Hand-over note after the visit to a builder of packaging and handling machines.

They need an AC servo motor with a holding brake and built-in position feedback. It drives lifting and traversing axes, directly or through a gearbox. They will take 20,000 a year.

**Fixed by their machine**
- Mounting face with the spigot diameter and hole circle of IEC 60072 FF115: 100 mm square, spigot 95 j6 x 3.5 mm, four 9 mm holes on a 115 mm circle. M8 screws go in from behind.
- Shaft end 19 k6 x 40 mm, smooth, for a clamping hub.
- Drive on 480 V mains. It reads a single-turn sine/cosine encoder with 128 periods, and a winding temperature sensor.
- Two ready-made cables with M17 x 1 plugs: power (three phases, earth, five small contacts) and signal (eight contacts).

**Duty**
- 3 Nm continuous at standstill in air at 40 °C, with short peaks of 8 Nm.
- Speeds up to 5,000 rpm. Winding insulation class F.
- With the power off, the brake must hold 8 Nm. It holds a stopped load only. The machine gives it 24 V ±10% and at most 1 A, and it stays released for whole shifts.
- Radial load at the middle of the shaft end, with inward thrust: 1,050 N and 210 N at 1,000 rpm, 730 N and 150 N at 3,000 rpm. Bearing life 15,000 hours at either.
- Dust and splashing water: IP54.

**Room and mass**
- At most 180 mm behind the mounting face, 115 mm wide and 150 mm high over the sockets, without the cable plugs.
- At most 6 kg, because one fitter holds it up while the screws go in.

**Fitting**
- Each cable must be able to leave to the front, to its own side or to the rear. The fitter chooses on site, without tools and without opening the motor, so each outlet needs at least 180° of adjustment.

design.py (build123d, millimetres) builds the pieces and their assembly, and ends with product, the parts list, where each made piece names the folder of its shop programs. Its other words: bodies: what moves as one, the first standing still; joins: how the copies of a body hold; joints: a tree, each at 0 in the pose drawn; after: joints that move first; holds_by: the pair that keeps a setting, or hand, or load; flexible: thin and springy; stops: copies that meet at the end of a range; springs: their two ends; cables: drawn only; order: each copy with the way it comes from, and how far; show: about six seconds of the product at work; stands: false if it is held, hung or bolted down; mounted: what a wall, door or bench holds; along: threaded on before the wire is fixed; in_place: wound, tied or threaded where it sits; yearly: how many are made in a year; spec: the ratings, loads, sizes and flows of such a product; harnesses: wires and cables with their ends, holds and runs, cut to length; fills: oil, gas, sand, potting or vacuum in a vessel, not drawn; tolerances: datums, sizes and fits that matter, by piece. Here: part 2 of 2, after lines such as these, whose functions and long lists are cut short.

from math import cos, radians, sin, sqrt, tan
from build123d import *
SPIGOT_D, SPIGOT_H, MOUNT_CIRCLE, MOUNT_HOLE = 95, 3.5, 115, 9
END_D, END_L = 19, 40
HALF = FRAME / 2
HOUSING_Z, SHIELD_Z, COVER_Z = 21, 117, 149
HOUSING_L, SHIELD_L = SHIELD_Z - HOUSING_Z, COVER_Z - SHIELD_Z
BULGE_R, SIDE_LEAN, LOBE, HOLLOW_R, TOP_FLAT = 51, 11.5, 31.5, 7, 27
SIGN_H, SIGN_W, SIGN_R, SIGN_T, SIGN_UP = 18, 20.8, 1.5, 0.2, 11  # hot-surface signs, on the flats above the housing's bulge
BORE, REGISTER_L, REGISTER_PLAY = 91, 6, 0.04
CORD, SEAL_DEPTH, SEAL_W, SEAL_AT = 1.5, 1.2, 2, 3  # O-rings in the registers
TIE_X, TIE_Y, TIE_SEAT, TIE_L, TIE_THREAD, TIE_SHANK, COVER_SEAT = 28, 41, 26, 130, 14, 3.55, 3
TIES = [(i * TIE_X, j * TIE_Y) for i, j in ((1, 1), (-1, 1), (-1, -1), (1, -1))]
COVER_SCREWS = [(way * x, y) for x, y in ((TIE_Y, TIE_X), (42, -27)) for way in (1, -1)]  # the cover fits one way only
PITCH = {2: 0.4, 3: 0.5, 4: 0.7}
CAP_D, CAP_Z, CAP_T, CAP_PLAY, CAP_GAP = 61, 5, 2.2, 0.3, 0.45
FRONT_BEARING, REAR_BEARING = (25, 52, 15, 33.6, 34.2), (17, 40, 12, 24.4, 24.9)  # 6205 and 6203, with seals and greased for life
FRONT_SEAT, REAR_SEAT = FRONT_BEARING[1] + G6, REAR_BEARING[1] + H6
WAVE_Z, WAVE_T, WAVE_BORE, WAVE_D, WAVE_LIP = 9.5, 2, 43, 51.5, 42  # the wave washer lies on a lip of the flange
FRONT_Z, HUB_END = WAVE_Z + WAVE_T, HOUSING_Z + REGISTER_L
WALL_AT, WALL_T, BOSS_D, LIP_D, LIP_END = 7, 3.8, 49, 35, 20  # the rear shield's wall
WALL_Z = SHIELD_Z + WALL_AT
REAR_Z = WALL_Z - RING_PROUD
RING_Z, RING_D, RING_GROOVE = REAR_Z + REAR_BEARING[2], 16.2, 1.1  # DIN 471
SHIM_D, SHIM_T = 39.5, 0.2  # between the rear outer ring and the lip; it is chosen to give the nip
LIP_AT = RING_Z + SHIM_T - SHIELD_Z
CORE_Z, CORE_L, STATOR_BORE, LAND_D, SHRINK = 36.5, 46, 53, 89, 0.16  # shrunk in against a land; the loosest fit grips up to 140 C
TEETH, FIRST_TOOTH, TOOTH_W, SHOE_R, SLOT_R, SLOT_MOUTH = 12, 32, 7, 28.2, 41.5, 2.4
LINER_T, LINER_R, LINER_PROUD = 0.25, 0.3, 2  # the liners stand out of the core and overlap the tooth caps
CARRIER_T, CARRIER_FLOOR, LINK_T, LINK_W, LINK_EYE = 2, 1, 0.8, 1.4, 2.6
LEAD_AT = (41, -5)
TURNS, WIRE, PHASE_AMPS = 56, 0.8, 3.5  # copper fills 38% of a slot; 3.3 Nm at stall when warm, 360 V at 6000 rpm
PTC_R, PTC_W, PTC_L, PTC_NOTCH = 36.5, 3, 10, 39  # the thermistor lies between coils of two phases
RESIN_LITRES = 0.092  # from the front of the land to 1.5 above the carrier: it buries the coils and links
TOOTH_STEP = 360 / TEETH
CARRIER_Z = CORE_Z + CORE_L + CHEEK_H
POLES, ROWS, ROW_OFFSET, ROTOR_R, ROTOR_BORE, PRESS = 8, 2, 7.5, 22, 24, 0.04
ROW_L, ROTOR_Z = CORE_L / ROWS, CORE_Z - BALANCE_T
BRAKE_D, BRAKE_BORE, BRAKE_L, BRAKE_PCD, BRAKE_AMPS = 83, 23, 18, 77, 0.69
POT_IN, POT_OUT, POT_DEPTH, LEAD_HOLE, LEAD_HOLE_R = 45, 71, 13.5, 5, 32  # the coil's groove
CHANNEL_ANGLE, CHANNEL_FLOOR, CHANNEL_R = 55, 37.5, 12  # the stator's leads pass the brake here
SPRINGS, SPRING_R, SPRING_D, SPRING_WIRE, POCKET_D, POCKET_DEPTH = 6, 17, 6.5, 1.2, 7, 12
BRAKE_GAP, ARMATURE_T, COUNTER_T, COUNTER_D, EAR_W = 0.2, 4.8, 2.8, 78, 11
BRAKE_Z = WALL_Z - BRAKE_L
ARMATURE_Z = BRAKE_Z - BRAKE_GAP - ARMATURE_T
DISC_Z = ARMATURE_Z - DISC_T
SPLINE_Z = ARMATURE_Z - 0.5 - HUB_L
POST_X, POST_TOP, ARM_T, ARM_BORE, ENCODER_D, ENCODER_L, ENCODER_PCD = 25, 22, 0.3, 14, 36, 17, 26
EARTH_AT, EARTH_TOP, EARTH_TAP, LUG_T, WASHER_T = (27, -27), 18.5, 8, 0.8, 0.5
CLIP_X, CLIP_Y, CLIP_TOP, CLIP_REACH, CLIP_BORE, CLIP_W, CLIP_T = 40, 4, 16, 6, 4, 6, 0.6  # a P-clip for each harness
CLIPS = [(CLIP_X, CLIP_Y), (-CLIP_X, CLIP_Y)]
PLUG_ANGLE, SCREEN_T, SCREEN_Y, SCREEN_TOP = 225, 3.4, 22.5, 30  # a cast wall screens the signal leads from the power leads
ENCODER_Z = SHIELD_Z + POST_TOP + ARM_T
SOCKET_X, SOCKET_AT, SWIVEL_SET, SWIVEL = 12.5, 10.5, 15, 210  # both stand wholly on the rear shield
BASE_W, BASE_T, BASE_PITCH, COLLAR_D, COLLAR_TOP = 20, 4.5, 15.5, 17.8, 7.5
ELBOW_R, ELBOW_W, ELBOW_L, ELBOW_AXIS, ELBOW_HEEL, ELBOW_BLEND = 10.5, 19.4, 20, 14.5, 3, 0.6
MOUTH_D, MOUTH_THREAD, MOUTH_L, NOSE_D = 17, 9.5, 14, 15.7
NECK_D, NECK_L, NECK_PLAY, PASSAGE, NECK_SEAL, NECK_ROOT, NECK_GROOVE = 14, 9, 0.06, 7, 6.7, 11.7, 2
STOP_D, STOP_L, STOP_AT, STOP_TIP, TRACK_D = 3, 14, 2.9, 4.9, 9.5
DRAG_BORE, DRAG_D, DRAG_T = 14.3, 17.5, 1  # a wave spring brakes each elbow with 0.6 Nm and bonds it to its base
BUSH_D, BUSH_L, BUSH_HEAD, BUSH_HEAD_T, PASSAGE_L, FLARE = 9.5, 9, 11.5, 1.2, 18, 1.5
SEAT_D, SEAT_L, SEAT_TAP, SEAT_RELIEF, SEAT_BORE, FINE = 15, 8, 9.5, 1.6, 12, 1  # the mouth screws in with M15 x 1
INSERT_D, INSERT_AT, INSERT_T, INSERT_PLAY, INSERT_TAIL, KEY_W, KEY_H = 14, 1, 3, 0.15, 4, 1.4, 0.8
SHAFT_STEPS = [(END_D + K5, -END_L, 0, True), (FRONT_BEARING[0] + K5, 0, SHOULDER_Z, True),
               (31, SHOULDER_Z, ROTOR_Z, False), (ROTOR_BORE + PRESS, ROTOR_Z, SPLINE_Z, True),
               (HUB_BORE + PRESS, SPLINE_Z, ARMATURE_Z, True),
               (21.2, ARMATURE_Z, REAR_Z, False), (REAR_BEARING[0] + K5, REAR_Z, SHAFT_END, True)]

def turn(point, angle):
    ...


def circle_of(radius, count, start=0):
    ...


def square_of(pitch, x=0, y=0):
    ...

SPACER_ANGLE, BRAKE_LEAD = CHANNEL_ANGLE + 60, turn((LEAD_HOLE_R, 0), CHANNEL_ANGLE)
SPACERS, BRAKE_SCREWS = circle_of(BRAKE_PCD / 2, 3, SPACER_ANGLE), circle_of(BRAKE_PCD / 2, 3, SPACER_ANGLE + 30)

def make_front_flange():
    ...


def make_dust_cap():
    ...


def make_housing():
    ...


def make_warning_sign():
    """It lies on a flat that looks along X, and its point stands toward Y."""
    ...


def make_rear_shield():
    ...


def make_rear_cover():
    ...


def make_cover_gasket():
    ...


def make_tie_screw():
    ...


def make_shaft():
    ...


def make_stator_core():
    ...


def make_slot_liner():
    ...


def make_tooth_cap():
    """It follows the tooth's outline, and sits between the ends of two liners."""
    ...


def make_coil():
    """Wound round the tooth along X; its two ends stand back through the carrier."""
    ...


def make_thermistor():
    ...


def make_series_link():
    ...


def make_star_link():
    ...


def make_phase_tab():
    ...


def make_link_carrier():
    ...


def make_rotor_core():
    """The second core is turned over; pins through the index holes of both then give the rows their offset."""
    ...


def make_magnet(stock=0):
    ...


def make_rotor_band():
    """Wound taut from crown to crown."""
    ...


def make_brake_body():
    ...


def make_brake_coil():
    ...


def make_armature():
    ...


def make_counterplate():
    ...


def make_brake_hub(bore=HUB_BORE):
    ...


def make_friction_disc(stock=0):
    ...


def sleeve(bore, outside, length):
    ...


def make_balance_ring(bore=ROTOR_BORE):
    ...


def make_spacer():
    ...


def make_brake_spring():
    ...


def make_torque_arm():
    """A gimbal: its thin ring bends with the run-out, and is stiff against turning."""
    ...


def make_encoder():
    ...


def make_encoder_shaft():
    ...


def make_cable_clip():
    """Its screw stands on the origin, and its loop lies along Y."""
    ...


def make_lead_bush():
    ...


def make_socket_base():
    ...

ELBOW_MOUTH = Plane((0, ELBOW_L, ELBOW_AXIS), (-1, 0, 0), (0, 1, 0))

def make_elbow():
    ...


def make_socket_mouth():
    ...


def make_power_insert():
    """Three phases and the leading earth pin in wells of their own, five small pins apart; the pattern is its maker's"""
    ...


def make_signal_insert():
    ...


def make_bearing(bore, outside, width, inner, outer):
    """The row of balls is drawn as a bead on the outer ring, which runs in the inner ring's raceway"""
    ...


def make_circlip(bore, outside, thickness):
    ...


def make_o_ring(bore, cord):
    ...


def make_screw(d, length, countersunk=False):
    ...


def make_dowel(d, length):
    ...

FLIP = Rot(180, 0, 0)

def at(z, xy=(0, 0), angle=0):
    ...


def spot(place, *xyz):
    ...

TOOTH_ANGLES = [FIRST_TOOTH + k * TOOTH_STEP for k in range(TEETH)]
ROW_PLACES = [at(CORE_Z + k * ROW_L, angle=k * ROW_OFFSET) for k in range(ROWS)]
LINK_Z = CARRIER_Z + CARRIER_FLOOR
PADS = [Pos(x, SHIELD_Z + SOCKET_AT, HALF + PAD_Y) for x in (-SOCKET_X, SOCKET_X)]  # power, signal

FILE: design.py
ELBOWS = [pad * Pos(0, 0, COLLAR_TOP) * Rot(0, 0, SWIVEL_SET) for pad in PADS]
MOUTHS = [elbow * ELBOW_MOUTH.location for elbow in ELBOWS]
INSERTS = [mouth * Pos(0, 0, INSERT_AT) for mouth in MOUTHS]
CLIP_PLACES = [at(SHIELD_Z + CLIP_TOP, xy, angle) for xy, angle in zip(CLIPS, (0, 180))]
SIGN_PLACES = [at(HOUSING_Z + HOUSING_L / 2, angle=SIDE_LEAN) * Pos(BULGE_R, SIGN_UP),
               at(HOUSING_Z + HOUSING_L / 2, angle=180 - SIDE_LEAN) * FLIP * Pos(BULGE_R, SIGN_UP)]
PLUG_PLACE = at(ENCODER_Z + ENCODER_L / 2, angle=PLUG_ANGLE) * Pos(ENCODER_D / 2 + 1, 0)
PTC_ANGLE = FIRST_TOOTH + TOOTH_STEP / 2
PTC_PLACE = at(CORE_Z + CORE_L + LINER_PROUD, angle=PTC_ANGLE) * Pos(PTC_R, 0)

if __name__ == "__main__":
    front_inner, front_outer = make_bearing(*FRONT_BEARING)
    rear_inner, rear_outer = make_bearing(*REAR_BEARING)
    assembly = Compound(children=[
        at(0) * make_front_flange(),  # Front flange-1
        at(CAP_Z) * make_dust_cap(),  # Dust cap-1
        at(HOUSING_Z) * make_housing(),  # Housing-1
        *(SIGN_PLACES * make_warning_sign()),  # Warning sign
        at(SHIELD_Z) * make_rear_shield(),  # Rear shield-1
        at(COVER_Z) * make_rear_cover(),  # Rear cover-1
        *([at(SHIELD_Z + TIE_SEAT, xy) for xy in TIES] * make_tie_screw()),  # Tie screw
        *([at(COVER_Z + COVER_SEAT, xy) for xy in COVER_SCREWS] * make_screw(3, 10)),  # Cover screw
        *([at(HOUSING_Z + SEAL_AT), at(SHIELD_Z - SEAL_AT)] * make_o_ring(88, CORD)),  # Housing O-ring
        at(COVER_Z) * make_cover_gasket(),  # Cover gasket-1
        at(WAVE_Z) * sleeve(WAVE_BORE, WAVE_D, WAVE_T),  # Wave washer-1
        at(FRONT_Z) * front_outer,  # Front bearing outer-1
        at(FRONT_Z) * front_inner,  # Front bearing inner-1
        at(REAR_Z) * rear_outer,  # Rear bearing outer-1
        at(REAR_Z) * rear_inner,  # Rear bearing inner-1
        at(RING_Z) * sleeve(LIP_D, SHIM_D, SHIM_T),  # Bearing shim-1
        at(RING_Z) * make_circlip(RING_D, 21, 1),  # Shaft circlip-1
        at(0) * make_shaft(),  # Shaft-1
        *([ROW_PLACES[0], ROW_PLACES[1] * Pos(0, 0, ROW_L) * FLIP] * make_rotor_core()),  # Rotor core
        *([at(ROTOR_Z), at(CORE_Z + CORE_L)] * make_balance_ring()),  # Balance ring
        *([row * Pos(0, 0, 0.2) * Rot(0, 0, k * 360 / POLES) for row in ROW_PLACES for k in range(POLES)] * make_magnet()),  # Magnet
        *([row * Pos(0, 0, 0.2) for row in ROW_PLACES] * make_rotor_band()),  # Rotor band
        at(CORE_Z, angle=FIRST_TOOTH) * make_stator_core(),  # Stator core-1
        *([at(CORE_Z - LINER_PROUD, angle=a + TOOTH_STEP / 2) for a in TOOTH_ANGLES] * make_slot_liner()),  # Slot liner
        *(([at(CORE_Z, angle=a) * FLIP for a in TOOTH_ANGLES] + [at(CORE_Z + CORE_L, angle=a) for a in TOOTH_ANGLES]) * make_tooth_cap()),  # Tooth cap
        *([at(CORE_Z + CORE_L / 2, angle=a) for a in TOOTH_ANGLES] * make_coil()),  # Coil
        PTC_PLACE * make_thermistor(),  # Thermistor-1
        at(CARRIER_Z, angle=FIRST_TOOTH) * make_link_carrier(),  # Link carrier-1
        *([at(LINK_Z, angle=a) for a in TOOTH_ANGLES[:3]] * make_phase_tab()),  # Phase tab
        *([at(LINK_Z, angle=a) for a in TOOTH_ANGLES[:-3]] * make_series_link()),  # Series link
        at(LINK_Z, angle=TOOTH_ANGLES[-3]) * make_star_link(),  # Star link-1
        at(BRAKE_Z) * make_brake_body(),  # Brake body-1
        at(BRAKE_Z) * make_brake_coil(),  # Brake coil-1
        *([at(BRAKE_Z - BRAKE_GAP, xy) for xy in circle_of(SPRING_R, SPRINGS)] * make_brake_spring()),  # Brake spring
        at(ARMATURE_Z) * make_armature(),  # Armature-1
        at(DISC_Z) * make_friction_disc(),  # Friction disc-1
        at(SPLINE_Z) * make_brake_hub(),  # Brake hub-1
        at(DISC_Z - COUNTER_T) * make_counterplate(),  # Counterplate-1
        *([at(DISC_Z, xy) for xy in SPACERS] * make_spacer()),  # Spacer
        *([at(DISC_Z - COUNTER_T, xy) * FLIP for xy in SPACERS] * make_screw(3, 16, True)),  # Plate screw
        *([at(WALL_Z + WALL_T, xy) for xy in BRAKE_SCREWS] * make_screw(3, 10)),  # Brake screw
        at(ENCODER_Z) * make_encoder(),  # Encoder-1
        at(ENCODER_Z) * make_encoder_shaft(),  # Encoder shaft-1
        at(ENCODER_Z + ENCODER_L - 3) * make_screw(3, 30),  # Centre screw-1
        at(ENCODER_Z - ARM_T) * make_torque_arm(),  # Torque arm-1
        *([at(ENCODER_Z - ARM_T, xy) * FLIP for xy in circle_of(ENCODER_PCD / 2, 2, 90)] * make_screw(2, 4)),  # Encoder screw
        *([at(ENCODER_Z, xy) for xy in circle_of(POST_X, 2)] * make_screw(3, 6)),  # Arm screw
        at(SHIELD_Z + EARTH_TOP + LUG_T, EARTH_AT) * sleeve(4.3, 9, WASHER_T),  # Earth lock washer-1
        at(SHIELD_Z + EARTH_TOP + LUG_T + WASHER_T, EARTH_AT) * make_screw(4, 8),  # Earth screw-1
        *(CLIP_PLACES * make_cable_clip()),  # Cable clip
        *([clip * Pos(0, 0, 2 * CLIP_T) for clip in CLIP_PLACES] * make_screw(3, 6)),  # Clip screw
        *(PADS * make_lead_bush()),  # Lead bush
        *([PADS[0] * Rot(0, 0, 180), PADS[1]] * make_socket_base()),  # Socket base
        *([pad * Pos(0, 0, 0.6) for pad in PADS] * make_o_ring(13, CORD)),  # Base O-ring
        *([pad * Pos(*xy, BASE_T) for pad in PADS for xy in square_of(BASE_PITCH)] * make_screw(2, 8)),  # Base screw
        *([elbow * Pos(0, 0, NECK_SEAL) for elbow in ELBOWS] * make_o_ring(11, CORD)),  # Swivel O-ring
        *([elbow * Pos(0, 0, -DRAG_T) for elbow in ELBOWS] * sleeve(DRAG_BORE, DRAG_D, DRAG_T)),  # Swivel spring
        *(ELBOWS * make_elbow()),  # Elbow
        *([elbow * Pos(0, STOP_TIP + STOP_L, STOP_AT) * Rot(90, 0, 0) for elbow in ELBOWS] * make_dowel(STOP_D, STOP_L)),  # Stop pin
        *(MOUTHS * make_socket_mouth()),  # Socket mouth
        INSERTS[0] * make_power_insert(),  # Power insert-1
        INSERTS[1] * make_signal_insert(),  # Signal insert-1
    ])


def copies(name, last, first=1):
    return [f"{name}-{k}" for k in range(first, last + 1)]


def put(names, way, travel):
    return {"put": [names] if isinstance(names, str) else names, "from": way, "travel": travel}


def made(name, material, finish, **more):
    return {name: {"folder": name.lower().replace(" ", "_"), "material": material, "finish": finish, **more}}


FORE, AFT, ABOVE = [0, -1, 0], [0, 1, 0], [0, 0, 1]
OUTWARD = [*turn((0, 1), SWIVEL_SET), 0]
SOCKETS = [(1, "power", "Power insert-1", 9), (2, "signal", "Signal insert-1", 8)]
SWIVEL_RANGES = [[90 - SWIVEL / 2 - SWIVEL_SET, 90 + SWIVEL / 2 - SWIVEL_SET], [-90 - SWIVEL / 2 - SWIVEL_SET, SWIVEL / 2 - 90 - SWIVEL_SET]]
ENCODER = "optical single-turn sin/cos encoder, 128 periods, 7 to 12 V 0.6 W, 120 C, taper shaft 1:3"
LEADS = [turn(LEAD_AT, a) for a in TOOTH_ANGLES[:3]]
LOCKED = [(["Centre screw-1"], "Shaft-1"), (copies("Plate screw", 3) + copies("Brake screw", 3), "Brake body-1"), (copies("Arm screw", 2), "Rear shield-1"),
          (copies("Clip screw", 2), "Rear shield-1"), (copies("Encoder screw", 2), "Encoder-1"), (["Socket mouth-1"], "Elbow-1"), (["Socket mouth-2"], "Elbow-2")]
ENCODER_WIRES = [("US", "red"), ("GND", "blue"), ("SIN", "white"), ("REFSIN", "brown"), ("COS", "pink"), ("REFCOS", "black"), ("DATA+", "grey"), ("DATA-", "green")]
ENCODER_CORES = [[net, str(n), str(n), colour, 0.06] for n, (net, colour) in enumerate(ENCODER_WIRES, 1)]


def crimped(k):
    """The harness end in a socket: crimped pins, latched into the insert once they are threaded through the elbow."""
    n, kind, insert, poles = SOCKETS[k]
    return {"on": f"Socket mouth-{n}", "drawn": insert, "by": f"M17 {poles}", "at": spot(INSERTS[k], 0, 0, -INSERT_TAIL), "out": [-v for v in OUTWARD],
            "fitted_in_place": True}


def clipped(k):
    return {"by": f"Cable clip-{k + 1}", "at": spot(CLIP_PLACES[k], -CLIP_REACH, 0, CLIP_BORE / 2 + CLIP_T), "along": ABOVE, "after": f"Cable clip-{k + 1}"}


def fit(d, z, size):
    return {"at": [d / 2, 0, z], "size": size}


def polar(r, angle, z):
    return spot(at(z, turn((r, 0), angle)))


def through_elbow(k):
    return [spot(PADS[k], 0, 0, -BUSH_L - 2), spot(ELBOWS[k], 0, 0, 7), spot(ELBOWS[k], 0, 7, ELBOW_AXIS)]


product = {
    "name": "AC servo motor, 100 mm flange, with holding brake",
    "yearly": 20000,
    "pieces": {
        **made("Front flange", "aluminium A380", "aluminium"),
        **made("Dust cap", "PBT-GF30", "black plastic"),
        **made("Housing", "aluminium 6063-T6", "black paint"),
        **made("Rear shield", "aluminium A380", "black paint"),
        **made("Rear cover", "aluminium A380", "#1560a0 paint"),
        **made("Cover gasket", "rubber FKM", "black rubber"),
        **made("Tie screw", "bolt steel 23MnB4", "zinc steel",
               threads=[{"male": True, "d": 4, "pitch": PITCH[4], "from": [0, 0, TIE_THREAD - TIE_L], "to": [0, 0, -TIE_L]}]),
        **made("Shaft", "steel C45", "steel"),
        **made("Rotor core", "electrical steel M400-50A", "steel"),
        **made("Balance ring", "sintered stainless steel", "stainless steel"),
        **made("Magnet", "magnet NdFeB", "nickel"),
        **made("Rotor band", "insulation winding", "#c9a94a plastic"),
        **made("Stator core", "electrical steel M270-35A", "steel"),
        **made("Slot liner", "aramid paper", "#e8e0c8 plastic"),
        **made("Tooth cap", "PPS-GF40", "black plastic"),
        **made("Coil", "copper winding", "copper"),
        **made("Link carrier", "PPS-GF40", "black plastic"),
        **made("Phase tab", "copper ETP", "copper"),
        **made("Series link", "copper ETP", "copper"),
        **made("Star link", "copper ETP", "copper"),
        **made("Brake body", "free-cutting steel 11SMnPb30", "zinc steel"),
        **made("Brake coil", "copper winding", "copper"),
        **made("Brake spring", "spring steel", "steel"),
        **made("Armature", "mild steel S235", "blackened steel"),
        **made("Friction disc", "bakelite", "#5a4632 plastic"),  # a phenolic friction compound
        **made("Brake hub", "sintered steel", "steel"),
        **made("Counterplate", "steel DC01", "blackened steel"),
        **made("Spacer", "stainless steel 303", "stainless steel"),
        **made("Torque arm", "stainless spring steel 301", "stainless steel"),
        **made("Lead bush", "silicone", "black rubber"),
        **made("Socket base", "zinc", "black paint"),
        **made("Elbow", "zinc", "black paint",
               threads=[{"male": False, "d": SEAT_D, "pitch": FINE, "from": [0, ELBOW_L, ELBOW_AXIS], "to": [0, ELBOW_L - SEAT_TAP, ELBOW_AXIS]}]),
        # shells and inserts are of one approved connector series; the crimp barrels and the earth clip inside are left out
        "Socket mouth": {"bought": "M17 receptacle shell, keyed, screw-in", "finish": "nickel", "material": "brass",
                         "threads": [{"male": True, "d": SEAT_D, "pitch": FINE, "from": [0, 0, -SEAT_RELIEF], "to": [0, 0, -SEAT_L]},
                                     {"male": True, "d": MOUTH_D, "pitch": FINE, "from": [0, 0, 0], "to": [0, 0, MOUTH_THREAD]}]},
        "Power insert": {"bought": "M17 power insert 3+PE+5 with crimp pins, 630 V 14 A, 6 kV, PE leading and bonded to the shell, IEC 61984",
                         "finish": "black plastic", "material": "PA6", "grams": 3},
        "Signal insert": {"bought": "M17 signal insert, 8 crimp pins, 60 V 3.6 A", "finish": "black plastic", "material": "PA6", "grams": 2},
        "Thermistor": {"bought": "PTC thermistor DIN 44081, 140 C, double insulated, with leads", "finish": "white plastic", "material": "cast epoxy", "grams": 0.3},
        "Cable clip": {"bought": "P-clip 4 mm for M3, ETFE, 150 C", "finish": "white plastic", "material": "ETFE", "grams": 0.3},
        "Warning sign": {"bought": "hot-surface warning sign ISO 7010 W017, 18 mm high, self-adhesive aluminium foil, 150 C", "finish": "#f5c400 paint",
                         "material": "aluminium", "grams": 0.1},
        "Encoder": {"bought": ENCODER, "finish": "aluminium", "material": "aluminium", "grams": 55,
                    "threads": [{"male": False, "d": 2, "pitch": PITCH[2], "from": [*xy, 0], "to": [*xy, 5]} for xy in circle_of(ENCODER_PCD / 2, 2, 90)]},
        "Encoder shaft": {"bought": ENCODER, "finish": "stainless steel", "material": "stainless steel", "grams": 10},
        # both bearings are of the sealed kind, 2RS, with seals and polyurea grease for 150 C
        "Front bearing outer": {"bought": "BEARING 6205"},
        "Front bearing inner": {"bought": "BEARING 6205"},
        "Rear bearing outer": {"bought": "BEARING 6203"},
        "Rear bearing inner": {"bought": "BEARING 6203"},
        "Bearing shim": {"bought": "shim ring 35 x 39.5, from a set of 0.1 to 0.45 in steps of 0.025", "finish": "steel", "material": "spring steel", "grams": 0.4},
        # the wave springs are drawn flat at their working height, and the circlip without lugs
        "Wave washer": {"bought": "wave spring washer 43 x 51.5 for bearing 6205, 150 N at 2 mm", "finish": "blackened steel", "material": "spring steel", "grams": 3},
        "Swivel spring": {"bought": "nested wave spring washer 14.3 x 17.5, 120 N at 1 mm", "finish": "blackened steel", "material": "stainless spring steel 301", "grams": 0.5},
        "Shaft circlip": {"bought": "circlip DIN 471 17 x 1", "finish": "blackened steel", "material": "spring steel", "flexible": True},
        "Housing O-ring": {"bought": "ORING 88x1.5", "material": "rubber FKM"},
        "Base O-ring": {"bought": "ORING 13x1.5", "material": "rubber FKM"},
        "Swivel O-ring": {"bought": "ORING 11x1.5", "material": "rubber FKM"},
        "Cover screw": {"bought": "ISO4762 M3x10"},
        "Brake screw": {"bought": "ISO4762 M3x10"},
        "Plate screw": {"bought": "ISO10642 M3x16"},
        "Centre screw": {"bought": "ISO4762 M3x30"},
        "Arm screw": {"bought": "ISO4762 M3x6"},
        "Clip screw": {"bought": "ISO4762 M3x6"},
        "Encoder screw": {"bought": "ISO4762 M2x4"},
        "Earth screw": {"bought": "ISO4762 M4x8"},
        "Earth lock washer": {"bought": "DIN137 M4"},
        "Base screw": {"bought": "ISO4762 M2x8", "finish": "blackened steel"},
        "Stop pin": {"bought": "hardened dowel pin ISO 8734 3 x 14", "finish": "stainless steel", "material": "stainless steel 420"},
    },
    "bodies": {
        "frame": ["Housing-1"],
        # the friction disc also floats along its spline once the brake is released
        "rotor": ["Shaft-1", *copies("Rotor core", ROWS), *copies("Magnet", ROWS * POLES), *copies("Rotor band", ROWS), "Brake hub-1", "Friction disc-1",
                  *copies("Balance ring", 2), "Front bearing inner-1", "Rear bearing inner-1", "Shaft circlip-1", "Encoder shaft-1", "Centre screw-1"],
        "armature": ["Armature-1"],
        **{f"{kind} socket": [f"Elbow-{k}", f"Stop pin-{k}", f"Socket mouth-{k}", insert] for k, kind, insert, poles in SOCKETS},
    },
    "joins": [
        ["Stator core-1", "Housing-1", "press"], ["Dust cap-1", "Front flange-1", "glue"], ["Brake hub-1", "Shaft-1", "press"],
        ["Front bearing inner-1", "Shaft-1", "press"], ["Rear bearing inner-1", "Shaft-1", "press"], ["Brake coil-1", "Brake body-1", "glue"],
        *[[ring, "Shaft-1", "press"] for ring in copies("Rotor core", ROWS) + copies("Balance ring", 2)],
        *[[f"Magnet-{k + 1}", f"{other}-{k // POLES + 1}", "glue"] for k in range(ROWS * POLES) for other in ("Rotor core", "Rotor band")],
        # the potting resin bonds the winding and its insulation
        *[[piece, "Stator core-1", "glue"] for piece in copies("Slot liner", TEETH) + copies("Tooth cap", 2 * TEETH)],
        *[[f"Coil-{k}", f"Tooth cap-{k}", "glue"] for k in range(1, TEETH + 1)], ["Thermistor-1", "Coil-1", "glue"],
        *[["Link carrier-1", cap, "glue"] for cap in copies("Tooth cap", 2 * TEETH, TEETH + 1)],
        # each phase: tab, four coils in series, star point
        *[[f"Phase tab-{k}", f"Coil-{k}", "solder"] for k in (1, 2, 3)],
        *[[f"Series link-{k}", f"Coil-{k + step}", "solder"] for k in range(1, TEETH - 2) for step in (0, 3)],
        *[["Star link-1", coil, "solder"] for coil in copies("Coil", TEETH, TEETH - 2)],
        # the stop pins are also held by retaining compound
        *[join for k, kind, insert, poles in SOCKETS for join in ([f"Stop pin-{k}", f"Elbow-{k}", "press"], [insert, f"Socket mouth-{k}", "snap"])],
        # locking compound in the threads; it also seals the mouths
        *[[screw, piece, "glue"] for screws, piece in LOCKED for screw in screws],
        *[[sign, "Housing-1", "glue"] for sign in copies("Warning sign", 2)],
    ],
    "joints": [
        {"name": "brake", "type": "slide", "on": "frame", "moves": "armature", "at": [0, ARMATURE_Z, HALF], "axis": AFT, "range": [0, BRAKE_GAP]},
        {"name": "shaft", "type": "hinge", "on": "frame", "moves": "rotor", "at": [0, FRONT_Z, HALF], "axis": AFT, "after": {"brake": BRAKE_GAP},
         "holds_by": ["Counterplate-1", "Friction disc-1"]},  # the armature grips the disc's other face
        # the signal socket stands in the way only when the power socket turns toward it
        *[{"name": f"{kind} swivel", "type": "hinge", "on": "frame", "moves": f"{kind} socket", "at": spot(ELBOWS[k - 1]), "axis": ABOVE,
           "range": SWIVEL_RANGES[k - 1], "holds_by": [f"Swivel spring-{k}", f"Elbow-{k}"], **({"after": {"signal swivel": -105}} if k == 1 else {})}
          for k, kind, insert, poles in SOCKETS],
    ],
    "stops": [
        {"joint": "brake", "at": 0, "between": ["Armature-1", "Friction disc-1"]},
        {"joint": "brake", "at": BRAKE_GAP, "between": ["Armature-1", "Brake body-1"]},
        *[{"joint": f"{kind} swivel", "at": end, "between": [f"Stop pin-{k}", f"Socket base-{k}"]} for k, kind, insert, poles in SOCKETS for end in SWIVEL_RANGES[k - 1]],
    ],
    "springs": [{"copy": f"Brake spring-{k + 1}", "from": ["frame", spot(at(BRAKE_Z + POCKET_DEPTH, xy))], "to": ["armature", spot(at(BRAKE_Z - BRAKE_GAP, xy))]}
                for k, xy in enumerate(circle_of(SPRING_R, SPRINGS))],
    "order": [
        {"group": "stator", "steps": [
            {"put": ["Stator core-1"]}, put(copies("Slot liner", TEETH), AFT, 55),
            put(copies("Tooth cap", TEETH), FORE, 15), put(copies("Tooth cap", 2 * TEETH, TEETH + 1), AFT, 15),
            {"put": copies("Coil", TEETH), "in_place": "wound"}, put("Thermistor-1", AFT, 25), put("Link carrier-1", AFT, 15),
            # the housing goes on at 150 C as far as its land, and the winding is potted in it round a mandrel under vacuum
            put([*copies("Phase tab", 3), *copies("Series link", TEETH - 3), "Star link-1"], AFT, 10), put("Housing-1", FORE, 100)]},
        {"group": "brake", "steps": [
            {"put": ["Brake body-1"]}, put("Brake coil-1", FORE, 20), put(copies("Brake spring", SPRINGS), FORE, 20), put("Armature-1", FORE, 15),
            put(copies("Spacer", 3), FORE, 15), put("Friction disc-1", FORE, 15), put("Counterplate-1", FORE, 15), put(copies("Plate screw", 3), FORE, 25)]},
        {"group": "flange", "steps": [{"put": ["Front flange-1"]}, put("Housing O-ring-1", AFT, 15), put("Wave washer-1", AFT, 25)]},
        {"group": "encoder", "steps": [{"put": ["Encoder-1", "Encoder shaft-1"]}, put("Torque arm-1", FORE, 15), put(copies("Encoder screw", 2), FORE, 15)]},
        {"put": ["Shaft-1"]}, *[put(ring, AFT, 110) for ring in ("Balance ring-1", *copies("Rotor core", ROWS), "Balance ring-2")],
        put(copies("Magnet", POLES), FORE, 40), put(copies("Magnet", ROWS * POLES, POLES + 1), AFT, 40), {"put": copies("Rotor band", ROWS), "in_place": "wound"},
        # the rotor is balanced and magnetised first; the brake is lifted with 24 V while it goes on, so that its disc finds the spline
        put("Brake hub-1", AFT, 50), put("@brake", AFT, 50),
        put(["Rear bearing inner-1", "Rear bearing outer-1"], AFT, 20), put("Shaft circlip-1", AFT, 10),
        put(["Front bearing inner-1", "Front bearing outer-1"], FORE, 75),
        # the seat's depth and the ring's height over the brake body are gauged for the shim; a dab of grease keeps it in the seat
        {"group": "shield", "steps": [{"put": ["Rear shield-1"]}, put("Housing O-ring-2", FORE, 15), put("Bearing shim-1", FORE, 30)]},
        # a fixture holds the shaft end and guides the stator against the magnets' pull
        put("@shield", AFT, 35), put(copies("Brake screw", 3), AFT, 40), put("@stator", FORE, 165), put("@flange", FORE, 75),
        put(copies("Tie screw", 4), AFT, 145), put("Dust cap-1", FORE, 55),
        put(copies("Lead bush", 2), ABOVE, 15), put(copies("Base O-ring", 2), ABOVE, 10),
        put(copies("Socket base", 2), ABOVE, 15), put(copies("Base screw", 8), ABOVE, 25),
        put(copies("Swivel spring", 2), ABOVE, 15), put(copies("Swivel O-ring", 2), ABOVE, 10), put(copies("Elbow", 2), ABOVE, 20), put(copies("Stop pin", 2), OUTWARD, 20),
        put(copies("Socket mouth", 2), OUTWARD, 15), put("Earth lock washer-1", AFT, 25), put("Earth screw-1", AFT, 25),
        put("Power insert-1", OUTWARD, 30), put("Signal insert-1", OUTWARD, 30),
        put("@encoder", AFT, 30), put("Centre screw-1", AFT, 40), put(copies("Arm screw", 2), AFT, 30),
        put(copies("Cable clip", 2), AFT, 25), put(copies("Clip screw", 2), AFT, 30),
        {"group": "cover", "steps": [{"put": ["Rear cover-1"]}, put("Cover gasket-1", FORE, 10)]},
        put("@cover", AFT, 25), put(copies("Cover screw", 4), AFT, 20),
        put("Warning sign-1", [-1, 0, 0], 15), put("Warning sign-2", [1, 0, 0], 15),
    ],
    "harnesses": [
        {"name": "Power", "after": "Earth screw-1",
         "ends": {"socket": crimped(0),
                  **{phase: {"on": f"Phase tab-{k + 1}", "by": "solder", "at": spot(at(LINK_Z + LINK_T, LEADS[k])), "out": AFT, "after": "Star link-1"}
                     for k, phase in enumerate("uvw")},
                  "ptc": {"on": "Thermistor-1", "by": "lead", "at": spot(PTC_PLACE), "out": AFT, "row": list(PTC_PLACE.x_axis.direction), "pitch": 1},
                  "brake": {"on": "Brake coil-1", "by": "lead", "at": spot(at(BRAKE_Z + POT_DEPTH, BRAKE_LEAD)), "out": AFT, "row": [1, 0, 0], "pitch": 1.2},
                  "earth": {"on": "Earth screw-1", "by": "ring M4", "at": spot(at(SHIELD_Z + EARTH_TOP, EARTH_AT)), "out": ABOVE, "row": AFT}},
         "holds": {"channel": {"at": polar(CHANNEL_FLOOR + 2.3, CHANNEL_ANGLE, SHIELD_Z), "along": AFT}, "clip": clipped(0),
                   "all": {"at": spot(at(147, (32, 2))), "along": ABOVE}},
         "runs": [*[{"via": [phase, 35, polar(43.4, CHANNEL_ANGLE + way * 24, 100), polar(43, CHANNEL_ANGLE + way * 9, 106), "channel"], "dressed": True}
                    for phase, way in (("u", -1), ("w", 1))],
                  ["v", 25, "channel"], {"via": ["ptc", 37, polar(41.5, PTC_ANGLE, CARRIER_Z), polar(41.5, PTC_ANGLE + 3, BRAKE_Z), "channel"], "dressed": True},
                  {"via": ["channel", 46, polar(38.5, CHANNEL_ANGLE - 3, 130), "clip"], "cover": "sleeve"},
                  ["brake", 40, polar(LEAD_HOLE_R, CHANNEL_ANGLE - 3, 130), "clip"],
                  {"via": ["clip", 25, spot(at(141, (34, -6))), "all"], "cover": "sleeve"}, ["earth", 24, spot(at(143, (27, -9))), "all"],
                  # the loop takes the swivel's twist, and lets the pins be latched outside the socket
                  {"via": ["all", 100, spot(at(146, (24, 18))), spot(at(134, (13, 28))), *through_elbow(0), "socket"], "cover": "sleeve"}],
         "wires": [["U", "socket.1", "u.1", "AWG20 PTFE 600 V black", PHASE_AMPS], ["V", "socket.2", "v.1", "AWG20 PTFE 600 V brown", PHASE_AMPS],
                   ["W", "socket.3", "w.1", "AWG20 PTFE 600 V grey", PHASE_AMPS], ["PE", "earth.1", "socket.4", "AWG20 PTFE 600 V green-yellow"],
                   ["BRAKE+", "socket.5", "brake.1", "AWG24 PTFE 600 V white", BRAKE_AMPS], ["BRAKE-", "socket.6", "brake.2", "AWG24 PTFE 600 V blue", BRAKE_AMPS],
                   ["PTC+", "socket.7", "ptc.1", "AWG26 PTFE 600 V red", 0.002], ["PTC-", "socket.8", "ptc.2", "AWG26 PTFE 600 V violet", 0.002]]},
        {"name": "Feedback", "after": "Signal insert-1",
         "ends": {"socket": crimped(1),
                  "encoder": {"on": "Encoder-1", "by": "JST GH 8", "at": spot(PLUG_PLACE), "out": list(PLUG_PLACE.x_axis.direction),
                              "row": list(PLUG_PLACE.y_axis.direction), "after": "Centre screw-1"}},
         "holds": {"clip": clipped(1)},
         "runs": [{"via": ["encoder", 40, spot(at(143, (-30, -15))), "clip"], "cover": "sleeve"},
                  {"via": ["clip", 100, spot(at(140, (-27, 20))), spot(at(134, (-14, 27))), *through_elbow(1), "socket"], "cover": "sleeve"}],
         "cables": [{"kind": "2x0.08 PTFE twisted pair", "d": 1.5, "from": "socket", "to": "encoder", "cores": ENCODER_CORES[k:k + 2]}
                    for k in range(0, len(ENCODER_CORES), 2)]},
    ],
    "show": [
        {"move": {"signal swivel": -105}, "seconds": 0.7}, {"move": {"power swivel": 110}, "seconds": 0.7},
        {"move": {"power swivel": 0, "signal swivel": 0}, "seconds": 0.8}, {"move": {"brake": BRAKE_GAP}, "seconds": 0.3},
        {"move": {"shaft": 1080}, "seconds": 2.2}, {"move": {"shaft": 720}, "seconds": 1}, {"move": {"brake": 0}, "seconds": 0.3},
    ],
    "fills": [{"in": "Housing-1", "of": "epoxy potting", "litres": RESIN_LITRES}],
    # bands on the sizes as drawn: shaft end k6, journals k5, spigot j6, bearing seats G6 and H6, press and shrink fits
    "tolerances": {
        "Shaft": {"features": [fit(d, (z0 + z1) / 2, [-0.004, 0.009] if z0 == -END_L else "js5") for d, z0, z1, ground in SHAFT_STEPS if ground]},
        "Front flange": {"features": [fit(SPIGOT_D, -SPIGOT_H / 2, [-0.009, 0.013]), fit(FRONT_SEAT, HOUSING_Z, "JS6")]},
        "Rear shield": {"features": [fit(REAR_SEAT, (WALL_AT + LIP_AT) / 2, "JS6")]},
        "Housing": {"features": [fit(BORE, HOUSING_L / 2, "H7")]},
        "Stator core": {"features": [fit(BORE + SHRINK, CORE_L / 2, [0, 0.022])]},
    },
    "spec": {
        "size": [2 * BULGE_R, None, None], "grams": 5300, "volts": 480, "watts": 1100, "ip": 54,
        "mates": [["Front flange-1", "PCD 115"], ["Socket mouth-1", "M17x1"], ["Socket mouth-2", "M17x1"]],
        "loads": [{"on": "Shaft-1", "newtons": 1050, "way": [0, 0, -1], "at": [0, -END_L / 2, HALF]},
                  {"on": "Shaft-1", "newtons": 210, "way": AFT, "at": [0, -END_L, HALF]}, {"joint": "shaft", "newton_metres": 37.9}],
    },
    "stands": False,
    "mounted": ["Front flange-1"],
}
